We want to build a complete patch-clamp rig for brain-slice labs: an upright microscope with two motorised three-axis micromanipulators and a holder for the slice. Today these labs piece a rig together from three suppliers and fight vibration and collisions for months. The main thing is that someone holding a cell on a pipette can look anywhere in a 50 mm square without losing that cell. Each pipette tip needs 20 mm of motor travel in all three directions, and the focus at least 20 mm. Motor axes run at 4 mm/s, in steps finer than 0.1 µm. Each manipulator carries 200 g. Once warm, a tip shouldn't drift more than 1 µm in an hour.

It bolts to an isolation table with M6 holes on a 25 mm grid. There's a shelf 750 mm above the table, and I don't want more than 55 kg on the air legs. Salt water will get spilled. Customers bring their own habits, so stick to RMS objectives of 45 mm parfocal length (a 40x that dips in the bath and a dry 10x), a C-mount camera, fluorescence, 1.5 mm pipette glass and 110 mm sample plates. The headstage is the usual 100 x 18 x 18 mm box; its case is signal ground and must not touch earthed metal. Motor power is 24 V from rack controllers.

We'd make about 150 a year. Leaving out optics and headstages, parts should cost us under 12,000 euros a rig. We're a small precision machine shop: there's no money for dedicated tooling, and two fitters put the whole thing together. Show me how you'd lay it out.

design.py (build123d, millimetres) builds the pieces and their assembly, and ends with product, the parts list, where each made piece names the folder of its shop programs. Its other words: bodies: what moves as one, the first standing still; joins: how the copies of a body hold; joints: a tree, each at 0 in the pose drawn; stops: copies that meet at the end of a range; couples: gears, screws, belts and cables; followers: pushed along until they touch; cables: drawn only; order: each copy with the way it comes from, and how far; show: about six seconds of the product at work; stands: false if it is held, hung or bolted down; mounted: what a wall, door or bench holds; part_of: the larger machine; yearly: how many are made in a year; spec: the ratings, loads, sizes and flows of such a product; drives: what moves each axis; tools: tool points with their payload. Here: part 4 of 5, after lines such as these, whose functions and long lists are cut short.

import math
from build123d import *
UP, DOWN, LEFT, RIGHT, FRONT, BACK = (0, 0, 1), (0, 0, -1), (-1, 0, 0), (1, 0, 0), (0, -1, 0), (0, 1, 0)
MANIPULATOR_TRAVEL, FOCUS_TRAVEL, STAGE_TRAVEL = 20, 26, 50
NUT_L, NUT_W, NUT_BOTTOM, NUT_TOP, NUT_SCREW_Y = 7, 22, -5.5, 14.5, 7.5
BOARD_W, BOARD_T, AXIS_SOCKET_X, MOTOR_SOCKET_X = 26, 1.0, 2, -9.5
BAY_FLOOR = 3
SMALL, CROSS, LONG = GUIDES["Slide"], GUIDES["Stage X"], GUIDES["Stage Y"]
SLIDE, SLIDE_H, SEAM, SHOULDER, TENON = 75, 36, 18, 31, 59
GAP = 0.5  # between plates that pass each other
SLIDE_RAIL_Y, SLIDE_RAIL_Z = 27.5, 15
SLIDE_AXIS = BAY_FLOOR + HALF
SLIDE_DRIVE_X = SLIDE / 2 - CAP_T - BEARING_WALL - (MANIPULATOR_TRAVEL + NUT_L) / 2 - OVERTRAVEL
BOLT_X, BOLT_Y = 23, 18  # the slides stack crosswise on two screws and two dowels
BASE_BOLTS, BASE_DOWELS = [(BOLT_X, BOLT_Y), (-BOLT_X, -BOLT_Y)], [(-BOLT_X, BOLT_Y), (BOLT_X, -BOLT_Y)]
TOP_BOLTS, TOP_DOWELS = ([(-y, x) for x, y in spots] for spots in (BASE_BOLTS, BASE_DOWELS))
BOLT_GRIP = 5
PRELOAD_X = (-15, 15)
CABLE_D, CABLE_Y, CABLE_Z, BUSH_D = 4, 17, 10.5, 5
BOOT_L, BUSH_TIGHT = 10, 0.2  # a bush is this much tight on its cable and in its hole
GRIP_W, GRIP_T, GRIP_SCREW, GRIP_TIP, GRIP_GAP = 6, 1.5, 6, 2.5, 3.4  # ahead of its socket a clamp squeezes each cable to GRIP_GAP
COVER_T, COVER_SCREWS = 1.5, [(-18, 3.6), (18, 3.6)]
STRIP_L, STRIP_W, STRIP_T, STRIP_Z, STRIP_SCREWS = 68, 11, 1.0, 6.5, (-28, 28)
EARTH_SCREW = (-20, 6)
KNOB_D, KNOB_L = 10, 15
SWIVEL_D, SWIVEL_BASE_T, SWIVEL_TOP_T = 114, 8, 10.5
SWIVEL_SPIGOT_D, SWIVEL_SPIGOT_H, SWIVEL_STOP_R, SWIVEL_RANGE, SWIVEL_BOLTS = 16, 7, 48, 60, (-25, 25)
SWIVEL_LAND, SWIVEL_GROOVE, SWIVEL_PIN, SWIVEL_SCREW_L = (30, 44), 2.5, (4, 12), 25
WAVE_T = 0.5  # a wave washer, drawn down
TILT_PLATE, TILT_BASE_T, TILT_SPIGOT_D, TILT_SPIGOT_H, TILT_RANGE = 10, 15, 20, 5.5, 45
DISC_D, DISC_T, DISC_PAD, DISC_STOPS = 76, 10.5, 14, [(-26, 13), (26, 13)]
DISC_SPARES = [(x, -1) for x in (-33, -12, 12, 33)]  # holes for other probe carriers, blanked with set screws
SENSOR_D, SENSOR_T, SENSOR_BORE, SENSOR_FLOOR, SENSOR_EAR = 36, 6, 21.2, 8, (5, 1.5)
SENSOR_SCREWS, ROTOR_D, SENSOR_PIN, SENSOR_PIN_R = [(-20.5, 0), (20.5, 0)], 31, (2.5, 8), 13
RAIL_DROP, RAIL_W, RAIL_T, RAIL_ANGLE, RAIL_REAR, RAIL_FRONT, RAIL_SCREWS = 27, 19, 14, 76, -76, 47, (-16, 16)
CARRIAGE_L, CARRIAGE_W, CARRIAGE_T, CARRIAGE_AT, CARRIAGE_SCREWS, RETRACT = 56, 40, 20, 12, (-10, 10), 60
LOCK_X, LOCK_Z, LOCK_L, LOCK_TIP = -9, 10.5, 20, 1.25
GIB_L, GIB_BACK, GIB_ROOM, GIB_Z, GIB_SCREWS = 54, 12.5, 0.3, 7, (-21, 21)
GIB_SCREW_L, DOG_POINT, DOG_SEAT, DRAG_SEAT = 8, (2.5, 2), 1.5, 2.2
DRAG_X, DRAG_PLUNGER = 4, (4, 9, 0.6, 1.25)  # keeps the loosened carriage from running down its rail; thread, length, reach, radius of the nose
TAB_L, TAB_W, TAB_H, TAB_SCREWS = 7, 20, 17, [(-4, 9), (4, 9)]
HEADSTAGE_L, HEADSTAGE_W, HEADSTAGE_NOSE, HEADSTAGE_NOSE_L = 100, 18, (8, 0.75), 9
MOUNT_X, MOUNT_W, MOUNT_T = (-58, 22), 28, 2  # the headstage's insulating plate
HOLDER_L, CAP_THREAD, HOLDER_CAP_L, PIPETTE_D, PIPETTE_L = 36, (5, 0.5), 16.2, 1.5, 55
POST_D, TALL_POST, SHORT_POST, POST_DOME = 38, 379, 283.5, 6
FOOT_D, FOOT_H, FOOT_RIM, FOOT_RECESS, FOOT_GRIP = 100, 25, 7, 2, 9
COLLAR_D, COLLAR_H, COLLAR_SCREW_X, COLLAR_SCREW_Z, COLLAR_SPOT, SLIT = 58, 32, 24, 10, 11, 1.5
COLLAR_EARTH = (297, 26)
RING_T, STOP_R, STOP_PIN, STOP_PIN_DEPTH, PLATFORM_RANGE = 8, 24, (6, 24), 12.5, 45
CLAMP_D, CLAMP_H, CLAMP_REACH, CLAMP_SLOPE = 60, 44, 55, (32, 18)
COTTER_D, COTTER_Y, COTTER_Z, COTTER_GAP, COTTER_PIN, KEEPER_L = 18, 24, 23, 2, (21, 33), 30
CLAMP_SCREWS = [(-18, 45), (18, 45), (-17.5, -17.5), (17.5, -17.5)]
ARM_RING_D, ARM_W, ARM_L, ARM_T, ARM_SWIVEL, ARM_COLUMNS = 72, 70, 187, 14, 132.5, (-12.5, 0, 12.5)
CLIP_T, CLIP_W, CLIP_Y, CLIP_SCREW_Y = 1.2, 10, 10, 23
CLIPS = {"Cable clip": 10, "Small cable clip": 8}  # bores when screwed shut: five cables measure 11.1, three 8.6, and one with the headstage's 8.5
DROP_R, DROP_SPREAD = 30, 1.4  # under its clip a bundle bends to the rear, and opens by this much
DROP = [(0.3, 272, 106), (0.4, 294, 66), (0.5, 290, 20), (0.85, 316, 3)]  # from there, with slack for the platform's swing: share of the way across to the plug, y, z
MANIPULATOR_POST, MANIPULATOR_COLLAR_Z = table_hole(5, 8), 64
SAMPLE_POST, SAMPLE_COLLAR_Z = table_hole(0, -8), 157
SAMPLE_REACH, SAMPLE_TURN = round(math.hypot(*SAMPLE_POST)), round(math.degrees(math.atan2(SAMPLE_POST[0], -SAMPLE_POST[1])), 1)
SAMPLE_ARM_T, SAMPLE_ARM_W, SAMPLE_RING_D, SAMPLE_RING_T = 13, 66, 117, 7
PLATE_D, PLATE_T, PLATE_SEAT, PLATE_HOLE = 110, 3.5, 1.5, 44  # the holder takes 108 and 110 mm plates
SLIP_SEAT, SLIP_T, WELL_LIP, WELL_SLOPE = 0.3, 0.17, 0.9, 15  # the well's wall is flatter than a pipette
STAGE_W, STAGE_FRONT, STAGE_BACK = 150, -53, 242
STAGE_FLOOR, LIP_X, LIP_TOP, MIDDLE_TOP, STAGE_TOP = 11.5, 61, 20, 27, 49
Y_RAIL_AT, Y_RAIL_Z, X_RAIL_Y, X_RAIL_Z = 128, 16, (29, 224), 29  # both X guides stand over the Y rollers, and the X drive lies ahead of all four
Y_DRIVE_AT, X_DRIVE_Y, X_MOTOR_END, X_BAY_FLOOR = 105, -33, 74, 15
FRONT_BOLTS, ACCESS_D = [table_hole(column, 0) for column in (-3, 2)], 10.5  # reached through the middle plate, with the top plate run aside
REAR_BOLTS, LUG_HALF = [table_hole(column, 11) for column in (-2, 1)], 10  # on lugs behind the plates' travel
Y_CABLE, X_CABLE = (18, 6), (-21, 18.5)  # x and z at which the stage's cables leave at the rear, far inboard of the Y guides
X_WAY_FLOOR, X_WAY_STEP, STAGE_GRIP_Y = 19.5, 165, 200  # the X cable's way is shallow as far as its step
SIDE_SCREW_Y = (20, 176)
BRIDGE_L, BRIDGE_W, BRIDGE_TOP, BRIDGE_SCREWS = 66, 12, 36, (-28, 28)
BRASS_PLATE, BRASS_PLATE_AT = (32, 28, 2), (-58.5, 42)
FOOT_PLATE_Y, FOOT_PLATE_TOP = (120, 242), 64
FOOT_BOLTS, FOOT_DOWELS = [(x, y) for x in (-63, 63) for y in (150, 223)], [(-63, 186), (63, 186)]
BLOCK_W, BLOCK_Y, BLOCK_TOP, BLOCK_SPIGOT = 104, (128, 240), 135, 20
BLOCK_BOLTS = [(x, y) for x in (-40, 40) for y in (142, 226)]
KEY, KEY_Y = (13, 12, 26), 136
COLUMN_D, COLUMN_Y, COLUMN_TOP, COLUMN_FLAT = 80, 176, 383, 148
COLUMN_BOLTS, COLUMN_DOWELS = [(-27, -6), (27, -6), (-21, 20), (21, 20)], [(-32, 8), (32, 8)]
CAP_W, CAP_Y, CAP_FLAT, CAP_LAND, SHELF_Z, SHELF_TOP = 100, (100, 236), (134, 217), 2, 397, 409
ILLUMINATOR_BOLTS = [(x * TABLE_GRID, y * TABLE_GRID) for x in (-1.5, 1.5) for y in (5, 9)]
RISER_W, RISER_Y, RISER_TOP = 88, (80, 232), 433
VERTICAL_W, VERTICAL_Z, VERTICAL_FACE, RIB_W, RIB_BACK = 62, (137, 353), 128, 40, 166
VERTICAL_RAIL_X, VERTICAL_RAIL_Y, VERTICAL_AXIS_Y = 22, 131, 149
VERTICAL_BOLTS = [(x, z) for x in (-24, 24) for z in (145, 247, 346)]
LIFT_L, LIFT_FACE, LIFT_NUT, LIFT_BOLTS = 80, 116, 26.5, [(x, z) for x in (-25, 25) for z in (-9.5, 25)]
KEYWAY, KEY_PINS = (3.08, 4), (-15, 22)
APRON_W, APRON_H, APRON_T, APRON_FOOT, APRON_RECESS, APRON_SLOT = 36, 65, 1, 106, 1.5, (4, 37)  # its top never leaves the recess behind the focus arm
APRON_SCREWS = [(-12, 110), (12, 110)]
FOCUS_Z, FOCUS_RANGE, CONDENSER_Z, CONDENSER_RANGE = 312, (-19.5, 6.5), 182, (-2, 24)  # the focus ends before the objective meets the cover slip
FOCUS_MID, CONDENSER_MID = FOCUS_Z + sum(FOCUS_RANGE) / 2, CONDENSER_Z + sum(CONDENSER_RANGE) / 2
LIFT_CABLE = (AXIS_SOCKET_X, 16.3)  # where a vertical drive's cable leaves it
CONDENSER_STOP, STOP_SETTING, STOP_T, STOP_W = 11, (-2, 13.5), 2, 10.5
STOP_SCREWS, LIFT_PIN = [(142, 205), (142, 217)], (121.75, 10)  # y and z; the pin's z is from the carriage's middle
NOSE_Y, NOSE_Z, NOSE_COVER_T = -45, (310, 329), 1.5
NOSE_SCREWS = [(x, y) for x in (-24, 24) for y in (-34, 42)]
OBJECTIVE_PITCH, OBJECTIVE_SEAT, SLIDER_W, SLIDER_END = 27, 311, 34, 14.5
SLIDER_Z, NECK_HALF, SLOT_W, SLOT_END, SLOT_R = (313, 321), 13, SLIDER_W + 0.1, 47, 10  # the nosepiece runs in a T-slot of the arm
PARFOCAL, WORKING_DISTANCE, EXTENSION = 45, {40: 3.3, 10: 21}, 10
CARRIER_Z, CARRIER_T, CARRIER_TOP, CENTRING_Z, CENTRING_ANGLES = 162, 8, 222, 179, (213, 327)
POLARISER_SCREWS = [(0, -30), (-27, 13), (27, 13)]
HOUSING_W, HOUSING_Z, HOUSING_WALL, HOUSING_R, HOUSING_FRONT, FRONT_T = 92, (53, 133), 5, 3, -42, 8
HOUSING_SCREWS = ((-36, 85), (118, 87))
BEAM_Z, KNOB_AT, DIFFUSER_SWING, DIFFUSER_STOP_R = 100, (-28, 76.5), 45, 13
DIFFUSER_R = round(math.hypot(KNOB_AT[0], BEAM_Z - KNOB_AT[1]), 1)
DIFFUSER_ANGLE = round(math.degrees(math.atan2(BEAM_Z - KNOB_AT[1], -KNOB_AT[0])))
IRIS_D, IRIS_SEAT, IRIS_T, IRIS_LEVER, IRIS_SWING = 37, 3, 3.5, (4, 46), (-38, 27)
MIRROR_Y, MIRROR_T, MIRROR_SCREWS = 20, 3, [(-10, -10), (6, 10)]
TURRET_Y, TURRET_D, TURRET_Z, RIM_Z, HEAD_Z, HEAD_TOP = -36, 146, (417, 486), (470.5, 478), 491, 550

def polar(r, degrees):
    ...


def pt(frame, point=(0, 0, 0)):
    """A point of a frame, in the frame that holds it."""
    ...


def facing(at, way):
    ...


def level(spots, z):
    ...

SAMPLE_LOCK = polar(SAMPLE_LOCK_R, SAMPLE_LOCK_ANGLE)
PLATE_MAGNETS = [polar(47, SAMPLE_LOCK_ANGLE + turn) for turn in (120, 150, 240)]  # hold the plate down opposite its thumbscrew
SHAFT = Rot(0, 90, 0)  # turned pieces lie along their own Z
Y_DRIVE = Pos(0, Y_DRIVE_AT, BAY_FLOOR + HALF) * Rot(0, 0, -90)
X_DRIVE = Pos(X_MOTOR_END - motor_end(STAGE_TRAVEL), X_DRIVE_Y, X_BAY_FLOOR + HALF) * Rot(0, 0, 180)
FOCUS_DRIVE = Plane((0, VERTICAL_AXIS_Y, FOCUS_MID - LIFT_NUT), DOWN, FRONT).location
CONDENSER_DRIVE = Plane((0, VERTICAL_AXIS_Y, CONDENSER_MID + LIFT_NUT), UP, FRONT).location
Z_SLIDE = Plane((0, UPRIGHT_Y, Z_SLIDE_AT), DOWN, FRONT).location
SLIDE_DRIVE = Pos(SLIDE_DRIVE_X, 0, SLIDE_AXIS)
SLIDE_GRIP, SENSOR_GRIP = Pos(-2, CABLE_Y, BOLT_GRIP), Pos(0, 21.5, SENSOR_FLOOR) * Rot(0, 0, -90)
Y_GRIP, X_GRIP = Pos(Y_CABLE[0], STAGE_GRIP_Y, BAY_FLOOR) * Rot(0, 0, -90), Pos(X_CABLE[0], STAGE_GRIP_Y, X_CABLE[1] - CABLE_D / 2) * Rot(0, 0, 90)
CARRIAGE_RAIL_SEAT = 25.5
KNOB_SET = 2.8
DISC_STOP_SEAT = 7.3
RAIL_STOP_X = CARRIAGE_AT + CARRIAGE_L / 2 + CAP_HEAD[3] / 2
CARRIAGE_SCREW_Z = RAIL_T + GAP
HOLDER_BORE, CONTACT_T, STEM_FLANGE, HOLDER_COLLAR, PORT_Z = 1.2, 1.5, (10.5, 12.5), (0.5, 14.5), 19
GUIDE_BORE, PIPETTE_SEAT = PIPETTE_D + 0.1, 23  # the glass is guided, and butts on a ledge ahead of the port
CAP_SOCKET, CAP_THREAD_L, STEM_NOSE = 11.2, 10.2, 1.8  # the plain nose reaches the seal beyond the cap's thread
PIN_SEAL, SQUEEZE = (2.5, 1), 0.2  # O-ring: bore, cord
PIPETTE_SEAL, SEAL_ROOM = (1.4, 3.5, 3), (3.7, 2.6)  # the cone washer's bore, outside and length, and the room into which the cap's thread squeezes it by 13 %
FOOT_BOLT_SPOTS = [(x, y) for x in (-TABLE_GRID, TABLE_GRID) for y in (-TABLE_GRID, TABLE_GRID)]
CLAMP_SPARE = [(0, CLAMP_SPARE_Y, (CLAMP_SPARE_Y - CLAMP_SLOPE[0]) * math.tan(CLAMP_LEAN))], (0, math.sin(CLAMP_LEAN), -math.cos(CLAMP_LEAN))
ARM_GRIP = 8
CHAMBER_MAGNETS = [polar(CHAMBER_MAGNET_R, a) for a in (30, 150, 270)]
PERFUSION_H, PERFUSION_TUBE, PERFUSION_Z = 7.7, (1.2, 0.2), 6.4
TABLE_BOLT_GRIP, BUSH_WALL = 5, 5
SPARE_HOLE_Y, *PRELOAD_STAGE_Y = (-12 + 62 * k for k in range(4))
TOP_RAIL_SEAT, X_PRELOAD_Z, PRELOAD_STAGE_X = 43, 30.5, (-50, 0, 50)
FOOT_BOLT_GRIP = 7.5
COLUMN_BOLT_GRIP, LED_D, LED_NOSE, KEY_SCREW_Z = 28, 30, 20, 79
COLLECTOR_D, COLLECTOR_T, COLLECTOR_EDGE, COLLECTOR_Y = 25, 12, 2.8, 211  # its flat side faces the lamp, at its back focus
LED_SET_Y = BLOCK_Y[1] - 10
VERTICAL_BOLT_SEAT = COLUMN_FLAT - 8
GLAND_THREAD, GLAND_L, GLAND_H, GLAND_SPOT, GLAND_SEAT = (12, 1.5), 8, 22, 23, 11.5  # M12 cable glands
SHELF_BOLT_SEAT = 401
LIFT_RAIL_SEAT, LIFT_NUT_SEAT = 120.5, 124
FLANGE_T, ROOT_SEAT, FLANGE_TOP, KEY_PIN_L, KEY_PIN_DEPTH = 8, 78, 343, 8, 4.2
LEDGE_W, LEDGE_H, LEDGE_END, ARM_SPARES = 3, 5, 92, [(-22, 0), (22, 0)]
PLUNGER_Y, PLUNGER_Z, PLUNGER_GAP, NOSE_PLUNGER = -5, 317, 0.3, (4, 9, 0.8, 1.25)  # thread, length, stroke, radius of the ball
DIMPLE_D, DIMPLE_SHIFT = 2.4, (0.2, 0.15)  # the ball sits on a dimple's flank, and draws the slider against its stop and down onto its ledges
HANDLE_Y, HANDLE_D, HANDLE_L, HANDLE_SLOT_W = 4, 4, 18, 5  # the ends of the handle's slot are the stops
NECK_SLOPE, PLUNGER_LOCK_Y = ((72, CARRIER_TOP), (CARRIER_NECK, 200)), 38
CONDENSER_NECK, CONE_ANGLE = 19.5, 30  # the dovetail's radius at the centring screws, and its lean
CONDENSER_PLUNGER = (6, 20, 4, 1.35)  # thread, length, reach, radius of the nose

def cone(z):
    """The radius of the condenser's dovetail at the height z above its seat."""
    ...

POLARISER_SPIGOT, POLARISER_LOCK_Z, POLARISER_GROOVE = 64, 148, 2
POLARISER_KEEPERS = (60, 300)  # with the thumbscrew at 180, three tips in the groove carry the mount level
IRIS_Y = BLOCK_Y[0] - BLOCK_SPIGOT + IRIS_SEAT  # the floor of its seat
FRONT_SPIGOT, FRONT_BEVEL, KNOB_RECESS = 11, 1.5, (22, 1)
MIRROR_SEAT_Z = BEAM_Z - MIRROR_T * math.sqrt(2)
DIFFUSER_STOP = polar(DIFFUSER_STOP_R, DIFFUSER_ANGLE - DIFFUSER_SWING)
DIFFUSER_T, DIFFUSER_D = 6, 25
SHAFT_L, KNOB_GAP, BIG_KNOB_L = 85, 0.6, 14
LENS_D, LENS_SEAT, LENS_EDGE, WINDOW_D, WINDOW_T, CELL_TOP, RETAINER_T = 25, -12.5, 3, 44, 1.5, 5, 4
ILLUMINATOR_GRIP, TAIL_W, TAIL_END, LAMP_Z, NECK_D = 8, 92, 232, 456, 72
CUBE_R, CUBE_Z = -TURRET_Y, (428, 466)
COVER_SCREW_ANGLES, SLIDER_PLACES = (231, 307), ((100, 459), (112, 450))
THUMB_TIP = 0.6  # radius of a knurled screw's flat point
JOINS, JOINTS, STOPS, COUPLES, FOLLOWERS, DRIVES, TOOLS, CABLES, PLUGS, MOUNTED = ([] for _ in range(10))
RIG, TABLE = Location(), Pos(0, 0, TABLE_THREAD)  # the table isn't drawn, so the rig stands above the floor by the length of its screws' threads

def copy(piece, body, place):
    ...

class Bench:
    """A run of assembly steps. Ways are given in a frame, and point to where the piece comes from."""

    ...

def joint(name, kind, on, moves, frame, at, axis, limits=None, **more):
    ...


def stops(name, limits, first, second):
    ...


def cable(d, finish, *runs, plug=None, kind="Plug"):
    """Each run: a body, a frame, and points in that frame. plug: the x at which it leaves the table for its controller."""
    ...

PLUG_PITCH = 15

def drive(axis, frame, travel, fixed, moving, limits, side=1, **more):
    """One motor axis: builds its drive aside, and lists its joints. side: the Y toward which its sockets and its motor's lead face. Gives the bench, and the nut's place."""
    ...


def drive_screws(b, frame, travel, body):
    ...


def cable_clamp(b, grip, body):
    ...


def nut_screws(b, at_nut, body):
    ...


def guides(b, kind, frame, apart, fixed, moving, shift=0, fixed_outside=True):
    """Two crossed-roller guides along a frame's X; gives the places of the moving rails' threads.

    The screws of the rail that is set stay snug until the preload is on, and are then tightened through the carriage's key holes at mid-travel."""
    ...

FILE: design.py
def slide(b, axis, frame, fixed, moving, colour, shift):
    """One manipulator slide, screwed and dowelled to what is under it, its carriage off the middle by shift. Gives the start of its cable."""
    half, limits, moved = SLIDE / 2, (-MANIPULATOR_TRAVEL / 2 - shift, MANIPULATOR_TRAVEL / 2 - shift), frame * Pos(shift, 0, 0)
    at_drive = frame * SLIDE_DRIVE
    unit, at_nut = drive(axis, at_drive, MANIPULATOR_TRAVEL, fixed, moving, limits)
    low = Bench(axis + " base")
    low.fit("Slide base", fixed, frame)
    low.take(unit, frame, UP, 30)
    drive_screws(low, at_drive, MANIPULATOR_TRAVEL, fixed)
    cable_clamp(low, frame * SLIDE_GRIP, fixed)
    cover = low.fit("Motor cover", fixed, frame, Plane((-half, 0, 0), FRONT, LEFT).location, LEFT, 20)
    low.screws("Button", 2.5, 6, fixed, frame, [(-half - COVER_T, y, z) for y, z in COVER_SCREWS], LEFT)
    JOINS.append([low.fit("Cable bush", fixed, frame, facing((-half - COVER_T, CABLE_Y, CABLE_Z), LEFT), LEFT, 10), cover, "snap"])
    knob = -half - COVER_T - GAP
    low.fit(colour + " knob", axis + " screw", frame, Plane((knob, 0, SLIDE_AXIS), DOWN, LEFT).location, LEFT, 20)
    low.screws("Set", 2.5, 3, axis + " screw", frame, [(knob - KNOB_SET, 0, SLIDE_AXIS + KNOB_D / 2)], UP)
    if colour == "Blue":
        low.fit("Side strip", fixed, frame, Plane((0, half, STRIP_Z), RIGHT, BACK).location, BACK, 10)
        low.screws("Button", 2.5, 4, fixed, frame, [(x, half + STRIP_T, STRIP_Z) for x in STRIP_SCREWS], BACK)
    if colour == "Green":
        low.screws("Button", 3, 6, fixed, frame, [(half, *EARTH_SCREW)], RIGHT)
    b.take(low, frame, UP, 40)
    b.screws("Cap", 4, 10, fixed, frame, level(BASE_BOLTS, BOLT_GRIP), UP, 45)
    threads = guides(b, "Slide", frame * Pos(0, 0, SLIDE_RAIL_Z), SLIDE_RAIL_Y, fixed, moving, shift)
    carriage = b.fit("Slide carriage", moving, moved, travel=30)
    b.screws("Cap", 3, 12, moving, frame, level(threads, CARRIAGE_RAIL_SEAT), UP)
    nut_screws(b, at_nut, moving)
    b.screws("Set", 2.5, 4, fixed, frame, [(x, half, SLIDE_RAIL_Z) for x in PRELOAD_X], BACK, 10)
    b.dowels(3, 10, 5, carriage, moving, moved, level(TOP_DOWELS, SLIDE_H), UP)
    gripped = [pt(SLIDE_GRIP, (x, 0, CABLE_D / 2)) for x in (GRIP_W / 2, 0, -GRIP_W / 2)]
    return fixed, frame, (SLIDE_DRIVE_X + AXIS_SOCKET_X, CABLE_Y - 0.5, CABLE_Z), *gripped, *((x, CABLE_Y, CABLE_Z) for x in (-BOLT_X, 3 - half, -half - 4, -half - COVER_T - BOOT_L))


def post(b, name, at, turn, top, collar_z, swing, lever_side, arm_piece, after, swung_out=0):
    """Foot, post, stop collar and clamped arm. swing: the way the arm turns from its stop; swung_out: how far it stands from there. Gives the bench with the arm, and the arm's frame."""
    foot, mount = Pos(*at, 0), Pos(*at, 0) * Rot(0, 0, turn)
    pillar = Bench(name + " post")
    base = pillar.fit("Post foot", "table", foot)
    MOUNTED.append(base)
    column = pillar.fit("Tall post" if top == TALL_POST else "Short post", "table", foot, Pos(0, 0, FOOT_H - FOOT_RECESS), UP, 10)
    pillar.screws("Cap", 8, 30, "table", foot, [(0, 0, FOOT_GRIP)], DOWN)
    b.take(pillar, RIG, UP, 30)
    MOUNTED.extend(b.put([copy("Table screw", "table", foot * Pos(*s)) for s in level(FOOT_BOLT_SPOTS, FOOT_GRIP)], RIG, UP, 40))
    at_pin, holder = mount * Pos(0, 0, collar_z) * Rot(0, 0, swing * (PLATFORM_RANGE / 2 - swung_out)), name + " collar"
    at_collar = at_pin * Rot(0, 0, 0 if lever_side > 0 else 180)
    stop = Bench(holder)
    collar = stop.fit("Stop collar", holder, at_collar)
    pin = stop.fit("Stop pin", holder, at_pin, Pos(0, -STOP_R, COLLAR_H - STOP_PIN_DEPTH), UP, 25)
    JOINS.append([pin, collar, "press"])
    stop.fit("Collar ring", holder, at_pin, Pos(0, 0, COLLAR_H), UP, 20)
    stop.screws("Button", 3, 6, holder, at_collar, [(*polar(COLLAR_D / 2, COLLAR_EARTH[0]), COLLAR_EARTH[1])], (*polar(1, COLLAR_EARTH[0]), 0))
    stop.fit("Collar lever", holder, at_collar, Plane((COLLAR_SCREW_X, -COLLAR_SPOT, COLLAR_SCREW_Z), UP if top == SHORT_POST else (lever_side, 0, 0), FRONT).location, FRONT, 40)
    b.take(stop, RIG, UP, top - collar_z + 5)
    body, at_clamp, far = name + " platform", mount * Pos(0, 0, collar_z + COLLAR_H + RING_T), swing * (PLATFORM_RANGE - swung_out)
    # a loosened collar also turns all round its post, and takes the platform's stops with it; only its height is a joint
    joint(name + " height", "slide", "table", holder, at_pin, (0, 0, 0), UP, (FOOT_H - collar_z, top - collar_z), holds_by=[collar, column], comes_out=True, after=after | {body: far})
    stops(name + " height", [FOOT_H - collar_z], collar, base)
    arm = Bench(body)
    clamp = arm.fit("Post clamp", body, at_clamp)
    arm.screws("Set", 3, 4, body, at_clamp, *CLAMP_SPARE)
    out, back = (lever_side, 0, 0), (-lever_side, 0, 0)
    arm.fit("Cotter nut", body, at_clamp, Plane((0, COTTER_Y, COTTER_Z), BACK, back).location, back, 35)
    JOINS.append([arm.fit("Keeper pin", body, at_clamp, Pos(-lever_side * COTTER_PIN[0], COTTER_PIN[1], CLAMP_H - KEEPER_L - 0.5), UP, 45), clamp, "press"])
    sleeve = arm.fit("Cotter sleeve", body, at_clamp, Plane((0, COTTER_Y, COTTER_Z), BACK, out).location, out, 35)
    arm.fit("Clamp lever", body, at_clamp, Plane((lever_side * (CLAMP_D / 2 + 1), COTTER_Y, COTTER_Z), DOWN, out).location, out, 60)
    arm.fit(arm_piece, body, at_clamp, Pos(0, 0, CLAMP_H), UP, 10)
    arm.screws("Cap", 4, 16, body, at_clamp, level(CLAMP_SCREWS, CLAMP_H + ARM_GRIP), UP)
    limits = sorted((-swing * swung_out, far))
    joint(body, "hinge", holder, body, at_clamp, (0, 0, 0), UP, limits, holds_by=[sleeve, column], lifts_off=True, after=after)
    stops(body, limits, pin, clamp)
    return arm, at_clamp * Pos(0, 0, CLAMP_H)


# the arms' clips: the rig's side on which each sits, and where each lead lies in it
CLIPPED = {"left": [(-1, "Cable clip", {lead: polar(3, 150 - 72 * k) for k, lead in enumerate(("Y", "X", "headstage", "sensor", "Z"))})],
           "right": [(1, "Small cable clip", {"X": (-2, 0), "headstage": (1.75, 0)}),
                     (-1, "Small cable clip", {lead: polar(2, 180 - 120 * k) for k, lead in enumerate(("Y", "sensor", "Z"))})]}
# the loops between stack and clip, from the swivel's foot: they stay slack with the swivel and the slides at their stops
LOOPS = {"left": {"Y": [(17, 78, 38), (17, 88, 76), (0, 92, 84), (-19, 97, 71), (-34, 117, 35)],
                  "X": [(-66, 55, 31), (-59, 77, 28), (-54, 93, 43), (-48, 108, 43), (-43, 118, 27)],
                  "Z": [(-25, 71, 168), (-32, 73, 118), (-35, 85, 85), (-30, 114, 73), (-26, 144, 61), (-29, 146, 39), (-37, 128, 21)],
                  "sensor": [(-34, 65, 164), (-39, 69, 114), (-41, 84, 83), (-36, 112, 70), (-32, 138, 58), (-35, 141, 38), (-42, 128, 21)],
                  "headstage": [(-56, -71, 148), (-69, -74, 139), (-94, -76, 92), (-96, -62, 46), (-87, -22, 21), (-70, 51, 9), (-57, 96, 31), (-48, 119, 22)]},
         "right": {"Y": [(11, 78, 35), (-6, 92, 43), (-20, 108, 38), (-25, 121, 20)],
                   "X": [(68, 40, 36), (62, 69, 28), (56, 85, 41), (51, 100, 51), (51, 120, 44), (50, 125, 22)],
                   "Z": [(-28, 79, 163), (-32, 97, 142), (-38, 122, 114), (-43, 155, 85), (-49, 183, 60), (-48, 188, 40), (-42, 172, 28), (-34, 146, 28), (-29, 128, 19)],
                   "sensor": [(-41, 68, 158), (-50, 61, 109), (-44, 82, 60), (-39, 104, 64), (-29, 139, 62), (-27, 143, 43), (-30, 123, 19)],
                   "headstage": [(82, -56, 158), (88, -41, 143), (79, -22, 118), (64, 22, 84), (72, 72, 48), (92, 108, 42), (86, 130, 56), (64, 132, 55), (55, 124, 30)]}}
LEADS = {"sensor": (CABLE_D, "black rubber", "Sensor plug"), "headstage": (4.5, "#1c2a78 rubber", "Headstage plug")}

def manipulator(b, name, s, turn, column, shifts, tilt, drawn_back, headstage_at, swung_out=0):
    """s: -1 on the left, 1 on the right. shifts: how far X stands inward, Y to the front and Z down from the middle of their travel."""
    platform, swivel, y_body, x_body, z_body, tilter, runner = (f"{name} {n}" for n in ("platform", "swivel", "Y", "X", "Z", "tilt", "retract"))
    retracted, (dx, dy, dz) = {z_body: -MANIPULATOR_TRAVEL / 2 - shifts[2], runner: RETRACT - drawn_back}, shifts
    arm, at_arm = post(b, name, (s * MANIPULATOR_POST[0], MANIPULATOR_POST[1]), 180 + turn, TALL_POST, MANIPULATOR_COLLAR_Z, s, -s, "Manipulator arm", retracted, swung_out)
    clipped = {}
    for side, clip, spots in CLIPPED[name]:
        at_clip = at_arm * Pos(-side * ARM_W / 2, CLIP_Y, ARM_T / 2) * Rot(0, 0 if side < 0 else 180, 0)
        arm.fit(clip, platform, at_clip, way=RIGHT, travel=10)
        arm.screws("Button", 4, 8, platform, at_clip, [(2 * CLIP_T, CLIP_SCREW_Y - CLIP_Y, 0)], RIGHT)
        for lead, (x, y) in spots.items():
            bend = [(DROP_SPREAD * x, ahead - DROP_R, side * (CLIP_W + down)) for ahead, down in (polar(DROP_R + DROP_SPREAD * y, a) for a in (35, 70))]
            clipped[lead] = (platform, at_clip * Pos(CLIPS[clip] / 2 + CLIP_T, 0, 0), *((x, y, side * z) for z in (-CLIP_W, 0, CLIP_W)), *bend)
    stack = at_arm * Pos(column, ARM_SWIVEL, ARM_T) * Rot(0, 0, 180)
    base = arm.fit("Swivel base", platform, stack, Rot(0, 0, 0 if s < 0 else 180), UP, 10)
    arm.screws("Cap", 5, 12, platform, stack, [(0, y, -5.5) for y in SWIVEL_BOLTS], DOWN)
    under, deck = SWIVEL_BASE_T + GAP, SWIVEL_BASE_T + GAP + SWIVEL_TOP_T
    top = arm.fit("Swivel top", swivel, stack, Pos(0, 0, under), UP, 15)
    arm.fit("Wave washer M6", swivel, stack, Pos(0, 0, -ARM_T - WAVE_T), DOWN, 10)  # keeps the top on its land while the screw is slack
    arm.fit("Swivel screw", swivel, stack, facing((0, 0, -ARM_T - WAVE_T), DOWN), DOWN, 35)
    pin, = arm.dowels(*SWIVEL_PIN, SWIVEL_TOP_T + SWIVEL_GROOVE, top, swivel, stack, [(0, -SWIVEL_STOP_R, deck)], UP)
    limits = sorted((0, s * SWIVEL_RANGE))
    joint(swivel, "hinge", platform, swivel, stack, (0, 0, 0), UP, limits, holds_by=[top, base], after=retracted)
    stops(swivel, limits, pin, base)
    arm.dowels(3, 10, 5, top, swivel, stack, level(TOP_DOWELS, deck), UP)
    y_lead = slide(arm, y_body, stack * Pos(0, 0, deck) * Rot(0, 0, -90), swivel, y_body, "Green", dy)
    x_lead = slide(arm, x_body, stack * Pos(0, -dy, deck + SLIDE_H) * Rot(0, 0, 0 if s < 0 else 180), y_body, x_body, "Blue", dx)
    at_bracket = stack * Pos(-s * dx, -dy, deck + 2 * SLIDE_H)
    bracket = arm.fit("Upright bracket", x_body, at_bracket, travel=15)
    arm.screws("Cap", 4, 10, x_body, at_bracket, level(TOP_BOLTS, BOLT_GRIP), UP, 110)
    upright = at_bracket * Z_SLIDE
    arm.dowels(3, 10, 5, bracket, x_body, upright, level(BASE_DOWELS, 0), UP)
    z_lead = slide(arm, z_body, upright, x_body, z_body, "Red", dz)

    face = upright * Pos(dz, 0, SLIDE_H) * Rot(0, 0, 90)
    tilt_base = arm.fit("Tilt base", z_body, face, travel=30)
    arm.screws("Cap", 4, 10, z_body, face, level(BASE_BOLTS, BOLT_GRIP), UP)
    at_sensor, at_disc = face * Pos(0, 0, SENSOR_FLOOR), face * Pos(0, 0, TILT_BASE_T) * Rot(0, 0, s * tilt)
    arm.put([copy("Angle sensor stator", z_body, at_sensor), copy("Angle sensor rotor", tilter, at_sensor * Rot(0, 0, s * tilt))], face, UP, 20)
    arm.screws("Pan", 2, 5, z_body, at_sensor, level(SENSOR_SCREWS, SENSOR_EAR[1]), UP)
    cable_clamp(arm, face * SENSOR_GRIP, z_body)
    wheel = Bench(name + " disc")  # with its centre screw out it lifts off, and the whole stack comes apart from there down
    disc = wheel.fit("Tilt disc", tilter, at_disc)
    wheel.dowels(*SENSOR_PIN, SENSOR_PIN[1] / 2, disc, tilter, at_disc, [(0, -SENSOR_PIN_R, 0)], DOWN)
    arm.take(wheel, at_disc, UP, 20)
    washer = arm.fit("Washer M5", z_body, at_disc, Pos(0, 0, DISC_PAD), UP, 10)
    arm.fit("Wave washer M5", z_body, at_disc, Pos(0, 0, DISC_PAD + 1), UP, 10)  # its drag holds the headstage while the screw is slack
    arm.screws("Button", 5, 16, z_body, at_disc, [(0, 0, DISC_PAD + 1 + WAVE_T)], UP)
    arm.screws("Set", 3, 4, tilter, at_disc, level(DISC_SPARES, DISC_PAD), UP)
    pins = arm.screws("Cap", 3, 10, tilter, at_disc, level(DISC_STOPS, DISC_STOP_SEAT), UP)
    limits = (-TILT_RANGE - tilt, TILT_RANGE - tilt)
    joint(tilter, "hinge", z_body, tilter, at_disc, (0, 0, 0), (0, 0, s), limits, holds_by=[washer, disc], after=retracted)
    stops(tilter, limits, pins[0], tilt_base)

    at_rail = at_disc * Pos(0, -RAIL_DROP, DISC_PAD) * Rot(0, 0, 0 if s < 0 else 180)
    rail = arm.fit("Retract rail", tilter, at_rail, travel=20)
    arm.screws("Cap", 3, 16, tilter, at_rail, [(x, 0, 9.5) for x in RAIL_SCREWS], UP)
    front_stop, = arm.screws("Cap", 3, 6, tilter, at_rail, [(RAIL_STOP_X, 0, RAIL_T)], UP)
    probe = Bench(name + " probe")
    at_carriage = at_rail * Pos(CARRIAGE_AT - drawn_back, 0, 0) * Rot(0, 0, 0 if s < 0 else 180)
    carriage = probe.fit("Retract carriage", runner, at_carriage)
    at_headstage = at_rail * Pos(CARRIAGE_AT - drawn_back + headstage_at, 0, CARRIAGE_T + MOUNT_T)
    probe.put([copy(piece, runner, at_headstage) for piece in ("Headstage", "Headstage lid", "Headstage plate")], at_rail, UP, 10)
    probe.screws("Countersunk", 3, 12, runner, at_carriage, [(x, 0, CARRIAGE_SCREW_Z) for x in CARRIAGE_SCREWS], DOWN)
    gib = probe.fit("Retract gib", runner, at_carriage, way=LEFT, travel=60)
    probe.put([copy("Gib screw", runner, at_carriage * facing((x, GIB_BACK - DOG_SEAT + GIB_SCREW_L, GIB_Z), BACK)) for x in GIB_SCREWS], at_carriage, BACK, 20)
    nose = at_headstage * Pos(HEADSTAGE_L / 2, 0, HEADSTAGE_W / 2) * SHAFT
    holder = Bench(name + " holder")
    stem = holder.fit("Holder stem", runner, nose)
    holder.fit("Holder collar", runner, nose, RIG, UP, 40)
    JOINS.append([holder.fit("Suction port", runner, nose, facing((HOLDER_BORE / 2 + 0.1, 0, PORT_Z), RIGHT), RIGHT, 10), stem, "glue"])
    holder.fit("Pin seal", runner, nose, Pos(0, 0, STEM_FLANGE[0] + PIN_SEAL[1] * (1 - SQUEEZE) / 2), DOWN, 15)
    holder.fit("Electrode wire", runner, nose, Pos(0, 0, HEADSTAGE_NOSE_L), DOWN, 65)
    probe.take(holder, nose, UP, 15)
    seal = probe.fit("Pipette seal", runner, nose, Pos(0, 0, HOLDER_L - (PIPETTE_SEAL[2] - SEAL_ROOM[1]) / 2), UP, 30)
    probe.fit("Holder cap", runner, nose, Pos(0, 0, HOLDER_L - CAP_SOCKET), UP, 35)
    pipette = probe.fit("Pipette", runner, nose, Pos(0, 0, PIPETTE_SEAT), UP, 50)
    JOINS.append([seal, pipette, "clamp"])
    arm.take(probe, at_rail, LEFT, 130)
    tab = arm.fit("End tab", tilter, at_rail, Plane((RAIL_REAR, 0, 0), FRONT, LEFT).location, LEFT, 10)
    arm.screws("Cap", 2.5, 10, tilter, at_rail, [(RAIL_REAR - TAB_L + 2.5, y, z) for y, z in TAB_SCREWS], LEFT)
    arm.fit("Drag plunger", runner, at_carriage, facing((DRAG_X, GIB_BACK - DRAG_SEAT + DRAG_PLUNGER[2], GIB_Z), FRONT), BACK, 20)
    arm.fit("Retract thumbscrew", runner, at_carriage, facing((LOCK_X, GIB_BACK + LOCK_L, LOCK_Z), BACK), BACK, 30)
    joint(runner, "slide", tilter, runner, at_rail, (0, 0, RAIL_T / 2), LEFT, (-drawn_back, RETRACT - drawn_back), holds_by=[gib, rail], after={z_body: retracted[z_body]})
    stops(runner, [-drawn_back], carriage, front_stop)
    stops(runner, [RETRACT - drawn_back], carriage, tab)
    b.take(arm, RIG, UP, TALL_POST - MANIPULATOR_COLLAR_Z)
    TOOLS.append({"on": pipette, "at": pt(TABLE * nose, (0, 0, PIPETTE_SEAT + PIPETTE_L)), "payload_kg": 0.2})

    # every lead has a loop for the swivel's and the slides' whole range, is gripped by a clip, and drops behind the post
    sensor_lead = (z_body, face, *((0, y, SENSOR_FLOOR + CABLE_D / 2) for y in (SENSOR_D / 2, SLIDE / 2 - 3, SLIDE / 2 + 3)))
    starts = {"Y": [y_lead, (swivel, stack, (CABLE_Y - 0.5, 60, 30.5))],
              "X": [x_lead, (y_body, stack, (s * 59, 3 - s * CABLE_Y - dy, 64), (s * 68, 24 - s * 18, 55))],
              "Z": [z_lead, (x_body, at_bracket, (15, 18, 124), (6, 24, 130), (-9, 34, 125), (-24, 46, 106))],
              "sensor": [sensor_lead, (z_body, at_bracket, (-3, -16.5, 119 - dz), (-11, -10, 124 - dz)), (x_body, at_bracket, (-26, 5, 121 - dz), (-40.5, 27, 107))],
              "headstage": [(runner, at_headstage, *((-HEADSTAGE_L / 2 - x, 0, HEADSTAGE_W / 2) for x in (5, 9)))]}
    across = {lead: pt(run[1], run[-1])[0] for lead, run in clipped.items()}
    for k, lead in enumerate(sorted(across, key=lambda lead: -abs(across[lead]))):
        exit_x, lower = s * PLUG_PITCH * (10 - k), DROP_SPREAD * clipped[lead][2][1]
        drop = [(across[lead] + share * (exit_x - across[lead]), y - lower, z - lower * (1 - share)) for share, y, z in DROP]
        d, finish, kind = LEADS.get(lead, (CABLE_D, "black rubber", "Plug"))
        loop = [("table" if point[1] > ARM_SWIVEL + POST_D / 2 else platform, stack, point) for point in LOOPS[name][lead]]  # what hangs behind the post doesn't swing with the arm
        cable(d, finish, *starts[lead], *loop, clipped[lead], ("table", RIG, *drop), plug=exit_x, kind=kind)


def sample_post(b):
    clear = {j["name"]: j["range"][0] for j in JOINTS if j["name"] in ("left Z", "right Z")} | {j["name"]: j["range"][1] for j in JOINTS if j["name"] in ("left retract", "right retract", "right platform")}
    body = "sample platform"
    arm, at_arm = post(b, "sample", SAMPLE_POST, SAMPLE_TURN, SHORT_POST, SAMPLE_COLLAR_Z, -1, 1, "Sample arm", clear)
    at_plate = at_arm * Pos(0, SAMPLE_REACH, SAMPLE_RING_T - PLATE_SEAT)
    magnets = arm.put([copy("Magnet 6x2", body, at_plate * Pos(*spot)) for spot in level(PLATE_MAGNETS, -2)], RIG, UP, 10)
    plate = arm.fit("Sample plate", body, at_plate, travel=15)
    for magnet in magnets:
        JOINS.extend([[magnet, "Sample arm-1", "glue"], [magnet, plate, "magnet"]])
    arm.fit("Plate thumbscrew", body, at_plate, Pos(*SAMPLE_LOCK, PLATE_T), UP, 20)
    at_chamber = at_plate * Pos(0, 0, PLATE_T - 1)
    bath = Bench("bath")
    chamber = bath.fit("Chamber", body, at_chamber)
    JOINS.append([bath.fit("Cover slip", body, at_chamber, Pos(0, 0, SLIP_SEAT - SLIP_T), DOWN, 8), chamber, "glue"])
    for magnet in bath.put([copy("Magnet 3x2", body, at_chamber * Pos(*spot)) for spot in level(CHAMBER_MAGNETS, 0)], RIG, DOWN, 10):
        JOINS.extend([[magnet, chamber, "glue"], [magnet, plate, "magnet"]])
    arm.take(bath, RIG, UP, 15)
    for k, angle in enumerate((283, 35)):  # inflow and outflow, 112 degrees apart round the well; their hoses and pump are left out
        at_block, tool = at_plate * Rot(0, 0, angle) * Pos(46.5, 0, PLATE_T) * Rot(0, 0, 180), Bench(f"perfusion tool {k + 1}")
        holder = tool.fit("Perfusion block", body, at_block)
        magnet = tool.fit("Magnet 6x2", body, at_block, RIG, DOWN, 10)
        JOINS.extend([[magnet, holder, "glue"], [magnet, plate, "magnet"], [tool.fit("Perfusion tube", body, at_block, Pos(-8, 0, PERFUSION_Z), RIGHT, 20), holder, "glue"]])
        arm.take(tool, RIG, UP, 15)
    return arm


def stage(b):
    limits, middle, top, aside = (-STAGE_TRAVEL / 2, STAGE_TRAVEL / 2), "stage Y", "stage X", Bench("stage")
    base = aside.fit("Stage base", "table", RIG)
    unit, y_nut = drive(middle, Y_DRIVE, STAGE_TRAVEL, "table", middle, limits)
    aside.take(unit, RIG, UP, 35)
    drive_screws(aside, Y_DRIVE, STAGE_TRAVEL, "table")
    cable_clamp(aside, Y_GRIP, "table")
    aside.screws("Button", 3, 6, "table", RIG, [(-STAGE_W / 2, y, 6) for y in SIDE_SCREW_Y], LEFT)
    along = Pos(0, Y_RAIL_AT, Y_RAIL_Z) * Rot(0, 0, -90)
    threads = guides(aside, "Stage Y", along, LIP_X, "table", middle)
    unit, x_nut = drive(top, X_DRIVE, STAGE_TRAVEL, middle, top, limits, side=-1)
    second = Bench("stage middle")
    plate = second.fit("Stage middle plate", middle, RIG)
    second.take(unit, RIG, UP, 35)
    drive_screws(second, X_DRIVE, STAGE_TRAVEL, middle)
    cable_clamp(second, X_GRIP, middle)
    aside.take(second, RIG, UP, 30)
    for body, piece, (x, z) in (("table", base, Y_CABLE), (middle, plate, X_CABLE)):
        JOINS.append([aside.fit("Wall bush", body, RIG, facing((x, STAGE_BACK, z), BACK), BACK, 10), piece, "press"])
    aside.screws("Countersunk", 4, 12, middle, along, level(threads, MIDDLE_TOP - Y_RAIL_Z), UP)
    aside.screws("Set", 4, 5, "table", RIG, [(-STAGE_W / 2, y, Y_RAIL_Z) for y in PRELOAD_STAGE_Y], LEFT)
    aside.fit("Nut bridge", middle, RIG, Pos(0, Y_DRIVE_AT, MIDDLE_TOP), UP, 20)
    aside.screws("Countersunk", 3, 16, middle, RIG, [(x, Y_DRIVE_AT, BRIDGE_TOP) for x in BRIDGE_SCREWS], UP)
    nut_screws(aside, y_nut, middle)
    b.take(aside, RIG, UP, 10)
    # all four table screws can be reached on the finished microscope too
    MOUNTED.extend([base, *b.put([copy("Stage screw", "table", Pos(*s)) for s in level(FRONT_BOLTS + REAR_BOLTS, TABLE_BOLT_GRIP)], RIG, UP, 45)])
    across = Pos(0, sum(X_RAIL_Y) / 2, X_RAIL_Z)
    threads = guides(b, "Stage X", across, (X_RAIL_Y[1] - X_RAIL_Y[0]) / 2, middle, top, fixed_outside=False)
    lid = b.fit("Stage top plate", top, RIG, travel=25)
    b.screws("Cap", 4, 16, top, across, level(threads, TOP_RAIL_SEAT - X_RAIL_Z), UP)
    nut_screws(b, x_nut, top)
    b.screws("Set", 3, 8, top, RIG, [(x, X_RAIL_Y[1] + CROSS["wide"] / 2 + 8, X_PRELOAD_Z) for x in PRELOAD_STAGE_X], BACK)
    b.screws("Button", 3, 6, top, RIG, [(-STAGE_W / 2, y, 42) for y in SIDE_SCREW_Y], LEFT)
    b.fit("Brass plate", top, RIG, Pos(*BRASS_PLATE_AT, STAGE_TOP), UP, 10)
    b.screws("Button", 3, 8, top, RIG, [(*BRASS_PLATE_AT, STAGE_TOP + BRASS_PLATE[2])], UP)
    b.dowels(5, 16, 8, lid, top, RIG, level(FOOT_DOWELS, STAGE_TOP), UP)
    gripped, leaving = (STAGE_GRIP_Y - GRIP_W, STAGE_GRIP_Y, STAGE_GRIP_Y + GRIP_W), (STAGE_BACK - 4, STAGE_BACK + 3, STAGE_BACK + BOOT_L)
    x, z = Y_CABLE
    cable(CABLE_D, "black rubber", ("table", RIG, (x, Y_DRIVE_AT - AXIS_SOCKET_X, z + 2), (x, 150, z), *((x, y, BAY_FLOOR + CABLE_D / 2) for y in gripped), *((x, y, z) for y in leaving), (x, 295, 2.3)), plug=PLUG_PITCH)
    (x, z), high = X_CABLE, X_WAY_FLOOR + CABLE_D / 2 + 0.3
    bend = X_DRIVE.position.X + AXIS_SOCKET_X - x
    corner = [(x + bend + dx, X_DRIVE_Y + CABLE_Y + bend + dy, high) for dx, dy in (polar(bend, a) for a in (270, 240, 210, 180))]
    cable(CABLE_D, "black rubber", (middle, RIG, *corner, *((x, y, high) for y in (10, 40, 100, X_WAY_STEP)), *((x, y, z) for y in gripped + leaving), (x - 6, 272, 25)),
          ("table", RIG, (-46, 288, 33), (-66, 293, 31), (-79, 304, 18), (-73, 323, 5), (-52, 335, 2.3)), plug=-3 * PLUG_PITCH)  # a loop for the stage's stroke


def lift(b, axis, mid, at, at_nut):
    """Rails and carriage of one vertical slide."""
    scope, along = "stage X", Plane((0, VERTICAL_RAIL_Y, mid), UP, FRONT).location
    threads = guides(b, "Slide", along, VERTICAL_RAIL_X, scope, axis, at - mid)
    b.fit("Lift carriage", axis, RIG, Pos(0, 0, at), FRONT, 30)
    b.screws("Cap", 3, 12, axis, along, level(threads, VERTICAL_RAIL_Y - LIFT_RAIL_SEAT), UP)
    b.screws("Cap", 3, 16, axis, at_nut, [(0, s * NUT_SCREW_Y, VERTICAL_AXIS_Y - LIFT_NUT_SEAT) for s in (-1, 1)], UP)
    b.screws("Set", 2.5, 3, scope, RIG, [(-VERTICAL_W / 2, VERTICAL_RAIL_Y, mid + z) for z in SMALL["holes"]], LEFT)


def substage():
    scope, b = "stage X", Bench("substage")
    b.fit("Substage housing", scope, RIG)
    turner, inner = Bench("mirror"), HOUSING_Z[0]
    block_copy = turner.fit("Mirror block", scope, RIG)
    JOINS.append([turner.fit("Mirror", scope, Pos(0, 0, MIRROR_SEAT_Z) * Rot(-45, 0, 0), Pos(0, -2.8, 0), UP, 20), block_copy, "glue"])
    pin, = turner.dowels(3, 12, 6, block_copy, scope, RIG, [(KNOB_AT[0] + DIFFUSER_STOP[0], MIRROR_Y, KNOB_AT[1] + DIFFUSER_STOP[1])], BACK)
    b.take(turner, RIG, FRONT, 80)
    b.screws("Countersunk", 4, 12, scope, RIG, level(MIRROR_SCREWS, inner), DOWN)
    at_arm, face = Plane((KNOB_AT[0], MIRROR_Y + DIFFUSER_T, KNOB_AT[1]), RIGHT, FRONT).location * Rot(0, 0, DIFFUSER_ANGLE - DIFFUSER_SWING), HOUSING_FRONT - FRONT_T + KNOB_RECESS[1]
    paddle = Bench("diffuser")
    arm = paddle.fit("Diffuser arm", "diffuser", at_arm)
    JOINS.append([paddle.fit("Diffuser glass", "diffuser", at_arm, Pos(DIFFUSER_R, 0, DIFFUSER_T - 2.5), UP, 10), arm, "glue"])
    paddle.fit("Diffuser shaft", "diffuser", at_arm, RIG, UP, 15)
    paddle.screws("Set", 3, 4, "diffuser", at_arm, [(-7, 0, DIFFUSER_T / 2)], LEFT)
    b.take(paddle, RIG, BACK, 200)
    front = b.fit("Substage front", scope, RIG, way=FRONT, travel=40)
    for s in (-1, 1):
        b.screws("Button", 3, 10, scope, RIG, [(s * HOUSING_W / 2, *HOUSING_SCREWS[0])], (s, 0, 0))
    at_knob = Plane((KNOB_AT[0], face - KNOB_GAP, KNOB_AT[1]), UP, FRONT).location
    washer = b.fit("Wave washer M6", "diffuser", at_knob, Pos(0, 0, -WAVE_T), UP, 20)
    b.fit("Diffuser knob", "diffuser", at_knob, travel=20)
    b.screws("Set", 3, 6, "diffuser", at_knob, [(-9, 0, 4.5)], LEFT)
    joint("diffuser", "hinge", scope, "diffuser", at_knob, (0, 0, 0), UP, (0, DIFFUSER_SWING), holds_by=[washer, front])
    stops("diffuser", (0, DIFFUSER_SWING), arm, pin)
    at_cell = Pos(0, 0, HOUSING_Z[1])
    cell = b.fit("Lens cell", scope, at_cell, travel=25)
    b.fit("Field lens", scope, at_cell, Pos(0, 0, LENS_SEAT), UP, 25)
    b.fit("Lens retainer", scope, at_cell, Pos(0, 0, LENS_SEAT + LENS_EDGE), UP, 25)
    JOINS.append([b.fit("Window", scope, at_cell, Pos(0, 0, CELL_TOP - WINDOW_T - 0.3), UP, 10), cell, "glue"])
    return b


ON_COLUMN, COLUMN_PINS = ([(x, COLUMN_Y + y) for x, y in spots] for spots in (COLUMN_BOLTS, COLUMN_DOWELS))

def microscope(b):
    scope, frame = "stage X", Bench("frame")
    base = frame.fit("Base block", scope, RIG)
    frame.dowels(5, 16, 8, base, scope, RIG, level(COLUMN_PINS, BLOCK_TOP), UP)
    frame.fit("Column", scope, RIG, Pos(0, COLUMN_Y, BLOCK_TOP), UP, 20)
    frame.screws("Cap", 6, 40, scope, RIG, level(ON_COLUMN, BLOCK_TOP - COLUMN_BOLT_GRIP), DOWN, 95)
    frame.fit("Frame foot", scope, RIG, way=DOWN, travel=10)
    frame.screws("Cap", 6, 20, scope, RIG, level(BLOCK_BOLTS, FOOT_PLATE_TOP - FOOT_BOLT_GRIP), DOWN)
    for s in (-1, 1):
        at_key = Plane((s * BLOCK_W / 2, KEY_Y, FOOT_PLATE_TOP), (0, s, 0), (s, 0, 0)).location
        frame.fit("Side key", scope, at_key, travel=30)
        frame.screws("Cap", 3, 12, scope, at_key, [(0, KEY_SCREW_Z + 4 - FOOT_PLATE_TOP, 6.5)], UP)
    at_iris = Plane((0, IRIS_Y, BEAM_Z), RIGHT, FRONT).location
    iris, iris_ring = frame.put([copy("Field iris", scope, at_iris), copy("Iris ring", "iris", at_iris)], RIG, FRONT, 15)
    JOINS.append([iris, base, "glue"])
    JOINS.append([frame.fit("Collector lens", scope, RIG, facing((0, COLLECTOR_Y, BEAM_Z), FRONT), BACK, 45), base, "glue"])
    frame.fit("Infrared lamp", scope, RIG, facing((0, BLOCK_Y[1], BEAM_Z), BACK), BACK, 30)
    frame.screws("Set", 4, 16, scope, RIG, [(0, LED_SET_Y, BEAM_Z + LED_D / 2 + 16)], UP)
    slides = Bench("vertical slides")
    slides.fit("Vertical slide", scope, RIG)
    nuts = {}
    for axis, at_drive, limits, more in (("focus", FOCUS_DRIVE, (-FOCUS_RANGE[1], -FOCUS_RANGE[0]), {}),
                                         ("condenser", CONDENSER_DRIVE, CONDENSER_RANGE, {"after": {"condenser stop": STOP_SETTING[1]}})):
        unit, nuts[axis] = drive(axis, at_drive, FOCUS_TRAVEL, scope, axis, limits, **more)
        slides.take(unit, RIG, FRONT, 45)
        drive_screws(slides, at_drive, FOCUS_TRAVEL, scope)
    frame.take(slides, RIG, FRONT, 70)
    frame.screws("Cap", 4, 16, scope, RIG, [(x, VERTICAL_BOLT_SEAT, z) for x, z in VERTICAL_BOLTS], FRONT, 55)
    lift(frame, "focus", FOCUS_MID, FOCUS_Z, nuts["focus"])
    lift(frame, "condenser", CONDENSER_MID, CONDENSER_Z, nuts["condenser"])
    frame.screws("Cap", 4, 10, "condenser", RIG, [(VERTICAL_W / 2 - GAP, LIFT_PIN[0], CONDENSER_Z + LIFT_PIN[1])], RIGHT)
    stop = frame.fit("Condenser stop", "condenser stop", RIG, Plane.YZ.offset(VERTICAL_W / 2).location, RIGHT, 15)
    low, high = frame.screws("Cap", 4, 10, scope, RIG, [(VERTICAL_W / 2 + STOP_T, y, z) for y, z in STOP_SCREWS], RIGHT)
    joint("condenser stop", "slide", scope, "condenser stop", RIG, (VERTICAL_W / 2, *STOP_SCREWS[0]), UP, STOP_SETTING, holds_by=[low, stop])
    stops("condenser stop", STOP_SETTING[:1], stop, high)
    stops("condenser stop", STOP_SETTING[1:], stop, low)
    b.take(frame, RIG, UP, 20)
    b.screws("Cap", 6, 16, scope, RIG, level(FOOT_BOLTS, STAGE_TOP + FOOT_BOLT_GRIP), UP)
    b.take(substage(), RIG, FRONT, 40)
    for s in (-1, 1):
        b.screws("Button", 3, 10, scope, RIG, [(s * HOUSING_W / 2, *HOUSING_SCREWS[1])], (s, 0, 0))
    lever = b.fit("Iris lever", "iris", at_iris, facing((IRIS_D / 2, 0, 1.5 * IRIS_T), RIGHT), RIGHT, 40)
    joint("iris", "hinge", scope, "iris", at_iris, (0, 0, IRIS_T), UP, IRIS_SWING, holds_by=[iris_ring, iris])
    stops("iris", IRIS_SWING, lever, "Substage housing-1")

    lower, deck = Bench("condenser mount"), CARRIER_Z + CARRIER_T
    carrier = lower.fit("Condenser carrier", "condenser", RIG)
    lower.dowels(3, KEY_PIN_L, KEY_PIN_DEPTH, carrier, "condenser", RIG, [(0, LIFT_FACE, CONDENSER_Z + z) for z in KEY_PINS], BACK)
    under = Pos(0, 0, CARRIER_Z)
    spigot = lower.fit("Polariser holder", "condenser", under, way=DOWN, travel=10)
    lower.screws("Button", 3, 14, "condenser", RIG, level(POLARISER_SCREWS, deck), UP)
    ring = Bench("polariser")
    mount = ring.fit("Polariser mount", "polariser", under)
    JOINS.append([ring.fit("Polariser", "polariser", under, Pos(0, 0, -20), UP, 20), mount, "glue"])
    lower.take(ring, RIG, DOWN, 20)
    for angle in POLARISER_KEEPERS:  # thread locker: they stop short of the groove's floor
        keeper, = lower.screws("Set", 4, 10, "polariser", RIG, [(*polar(POLARISER_SPIGOT / 2 - POLARISER_GROOVE + 10.3, angle), POLARISER_LOCK_Z)], (*polar(1, angle), 0))
        JOINS.append([keeper, mount, "glue"])
    thumb = lower.fit("Polariser thumbscrew", "polariser", RIG, facing((POLARISER_GROOVE - POLARISER_SPIGOT / 2 - 16, 0, POLARISER_LOCK_Z), LEFT), LEFT, 25)
    joint("polariser", "hinge", "condenser", "polariser", RIG, (0, 0, POLARISER_LOCK_Z), UP, holds_by=[thumb, spigot])
    _, _, reach, nose = CONDENSER_PLUNGER
    lower.fit("Condenser plunger", "condenser", RIG, facing((0, CONDENSER_NECK + nose / math.cos(math.radians(CONE_ANGLE)) - nose + reach, CENTRING_Z), FRONT), FRONT, 25)
    # the condenser's centring (1.5 mm each way) and its own iris are no joints
    lower.steps.append({"put": [copy("Condenser", "condenser", Pos(0, 0, deck))], "path": [[0, -3, 0], [0, 0, 70]]})
    for angle in CENTRING_ANGLES:
        way = (*polar(1, angle), 0)
        lower.fit("Centring screw", "condenser", RIG, facing((*polar(cone(CENTRING_Z - deck - THUMB_TIP) + 30, angle), CENTRING_Z), way), way, 40)
    lower.fit("Plunger thumbscrew", "condenser", RIG, facing((-23, PLUNGER_LOCK_Y, CENTRING_Z), LEFT), LEFT, 30)
    b.take(lower, RIG, FRONT, 30)
    b.screws("Cap", 4, 16, "condenser", RIG, [(x, LIFT_FACE - FLANGE_T, CONDENSER_Z + z) for x, z in LIFT_BOLTS], FRONT)
    b.fit("Apron", "condenser", RIG, way=FRONT, travel=30)
    b.screws("Button", 2.5, 6, "condenser", RIG, level(APRON_SCREWS, CARRIER_TOP + APRON_T), UP)
    for at_drive, exit_x in ((FOCUS_DRIVE, 3 * PLUG_PITCH), (CONDENSER_DRIVE, -PLUG_PITCH)):
        (x, _, z), seat = pt(at_drive, (*LIFT_CABLE, 0)), COLUMN_Y + COLUMN_D / 2 - GLAND_SEAT
        b.fit("Cable gland", scope, RIG, facing((x, seat, z), BACK), BACK, 25)
        cable(CABLE_D, "black rubber", (scope, RIG, (x, VERTICAL_AXIS_Y + 7.5, z), (x, 190, z), (x, seat - 4, z), (x, seat + 9, z), (x, seat + GLAND_H, z), (x, 250, z - 2), (1.3 * x, 282, z - 30), (exit_x, 288, 70)),
              ("table", RIG, (exit_x, 296, 20), (exit_x, 322, 3)), plug=exit_x)  # hangs slack for the stage's whole travel, as the lamps' cables do
    cable(CABLE_D, "black rubber", (scope, RIG, (0, BLOCK_Y[1] + 34, BEAM_Z), (0, BLOCK_Y[1] + 46, BEAM_Z), (0, 308, 90)), ("table", RIG, (0, 314, 62), (0, 296, 34), (0, 301, 9), (0, 324, 2.3)), plug=0, kind="LED plug")


def imaging(b):
    scope, upper = "stage X", Bench("focus arm")
    arm = upper.fit("Focus arm", "focus", RIG)
    upper.dowels(3, KEY_PIN_L, KEY_PIN_DEPTH, arm, "focus", RIG, [(0, LIFT_FACE, FOCUS_Z + z) for z in KEY_PINS], BACK)
    slider = upper.fit("Nosepiece", "nosepiece", RIG, way=FRONT, travel=65)
    handle = upper.fit("Nosepiece handle", "nosepiece", RIG, facing((SLIDER_W / 2, HANDLE_Y, PLUNGER_Z), RIGHT), RIGHT, 25)
    upper.fit("Nose cover", "focus", RIG, way=DOWN, travel=25)
    upper.screws("Button", 2.5, 6, "focus", RIG, level(NOSE_SCREWS, NOSE_Z[0] - NOSE_COVER_T), DOWN)
    _, _, stroke, radius = NOSE_PLUNGER
    at_plunger = facing((SLIDER_W / 2 + PLUNGER_GAP, PLUNGER_Y, PLUNGER_Z), LEFT)
    out = round(PLUNGER_GAP + DIMPLE_D / 2 - math.hypot(*DIMPLE_SHIFT) - radius * (math.sqrt(2) - 1), 2)
    plunger, ball = upper.put([copy("Nosepiece plunger", "focus", at_plunger), copy("Nosepiece plunger ball", "detent", at_plunger * Pos(0, 0, out - radius))], RIG, RIGHT, 25)
    upper.fit("Dipping objective", "nosepiece", RIG, Pos(0, 0, OBJECTIVE_SEAT), DOWN, 25)
    upper.fit("Objective extension", "nosepiece", RIG, Pos(0, -OBJECTIVE_PITCH, OBJECTIVE_SEAT), DOWN, 25)
    upper.fit("Search objective", "nosepiece", RIG, Pos(0, -OBJECTIVE_PITCH, OBJECTIVE_SEAT - EXTENSION), DOWN, 25)
    upper.fit("Lower light tube", "focus", RIG, Pos(0, 0, NOSE_Z[1]), UP, 25)
    upper.screws("Cap", 3, 6, "focus", RIG, level(ARM_SPARES, NOSE_Z[1]), UP)
    # over the well's middle the objectives change in focus; with the stage run off it, the focus is raised first
    joint("nosepiece", "slide", "focus", "nosepiece", RIG, (0, 0, SLIDER_Z[0]), BACK, (0, OBJECTIVE_PITCH), holds_by=[ball, slider], after={"focus": -FOCUS_RANGE[1]})
    stops("nosepiece", (0, OBJECTIVE_PITCH), handle, arm)
    limits = (-out, round(stroke - out, 2))
    joint("detent", "slide", "focus", "detent", at_plunger, (0, 0, 0), UP, limits)
    stops("detent", limits, ball, plunger)
    FOLLOWERS.append({"joint": "detent", "between": [ball, slider], "toward": 1})
    b.take(upper, RIG, FRONT, 30)
    b.screws("Cap", 4, 16, "focus", RIG, [(x, LIFT_FACE - FLANGE_T, FOCUS_Z + z) for x, z in LIFT_BOLTS if z > 0], FRONT)
    b.screws("Cap", 4, 45, "focus", RIG, [(x, ROOT_SEAT, FOCUS_Z + z) for x, z in LIFT_BOLTS if z < 0], FRONT, 85)

    roof = Bench("shelf")
    cap = roof.fit("Column cap", scope, RIG)
    roof.dowels(5, 30, SHELF_Z - COLUMN_TOP + 8, cap, scope, RIG, level(COLUMN_PINS, SHELF_Z), UP)
    b.take(roof, RIG, UP, 20)
    top = Bench("shelf top")
    top.fit("Shelf", scope, RIG)
    top.fit("Upper light tube", scope, RIG, Pos(0, 0, SHELF_Z), DOWN, 15)
    b.take(top, RIG, UP, 50)
    b.screws("Cap", 6, 30, scope, RIG, level(ON_COLUMN, SHELF_BOLT_SEAT), UP)


def illuminator(b):
    scope, spindle = "stage X", Pos(0, TURRET_Y, 0)
    b.fit("Riser", scope, RIG, travel=10)
    unit = [copy("Illuminator body", scope, RIG), copy("Turret disc", "turret", spindle), copy("Lamp housing", scope, facing((0, TAIL_END, LAMP_Z), BACK))]
    unit += [copy("Filter cube", "turret", spindle * Rot(0, 0, 90 + 60 * k) * Pos(CUBE_R, 0, 0)) for k in range(6)]
    unit += [copy("Filter slider", scope, facing((-TAIL_W / 2, y, z), LEFT)) for y, z in SLIDER_PLACES]
    unit += [copy("Shutter knob", scope, spindle * Rot(0, 0, 200) * Pos(TURRET_D / 2, 0, 431))]
    b.put(unit, RIG, UP, 20)
    b.screws("Cap", 6, 40, scope, RIG, level(ILLUMINATOR_BOLTS, RISER_TOP + ILLUMINATOR_GRIP), UP, 100)
    joint("turret", "hinge", scope, "turret", spindle, (0, 0, RIM_Z[0]), UP, holds_by=[unit[1], unit[0]])
    cable(6, "black rubber", (scope, RIG, (-20, TAIL_END + 32, LAMP_Z + 14), (-27, 278, LAMP_Z + 8), (-40, 286, 436), (-46, 288, 370), (-46, 312, 200)), ("table", RIG, (-36, 302, 60), (-32, 307, 17), (-30, 328, 3.5)), plug=-2 * PLUG_PITCH, kind="Lamp plug")
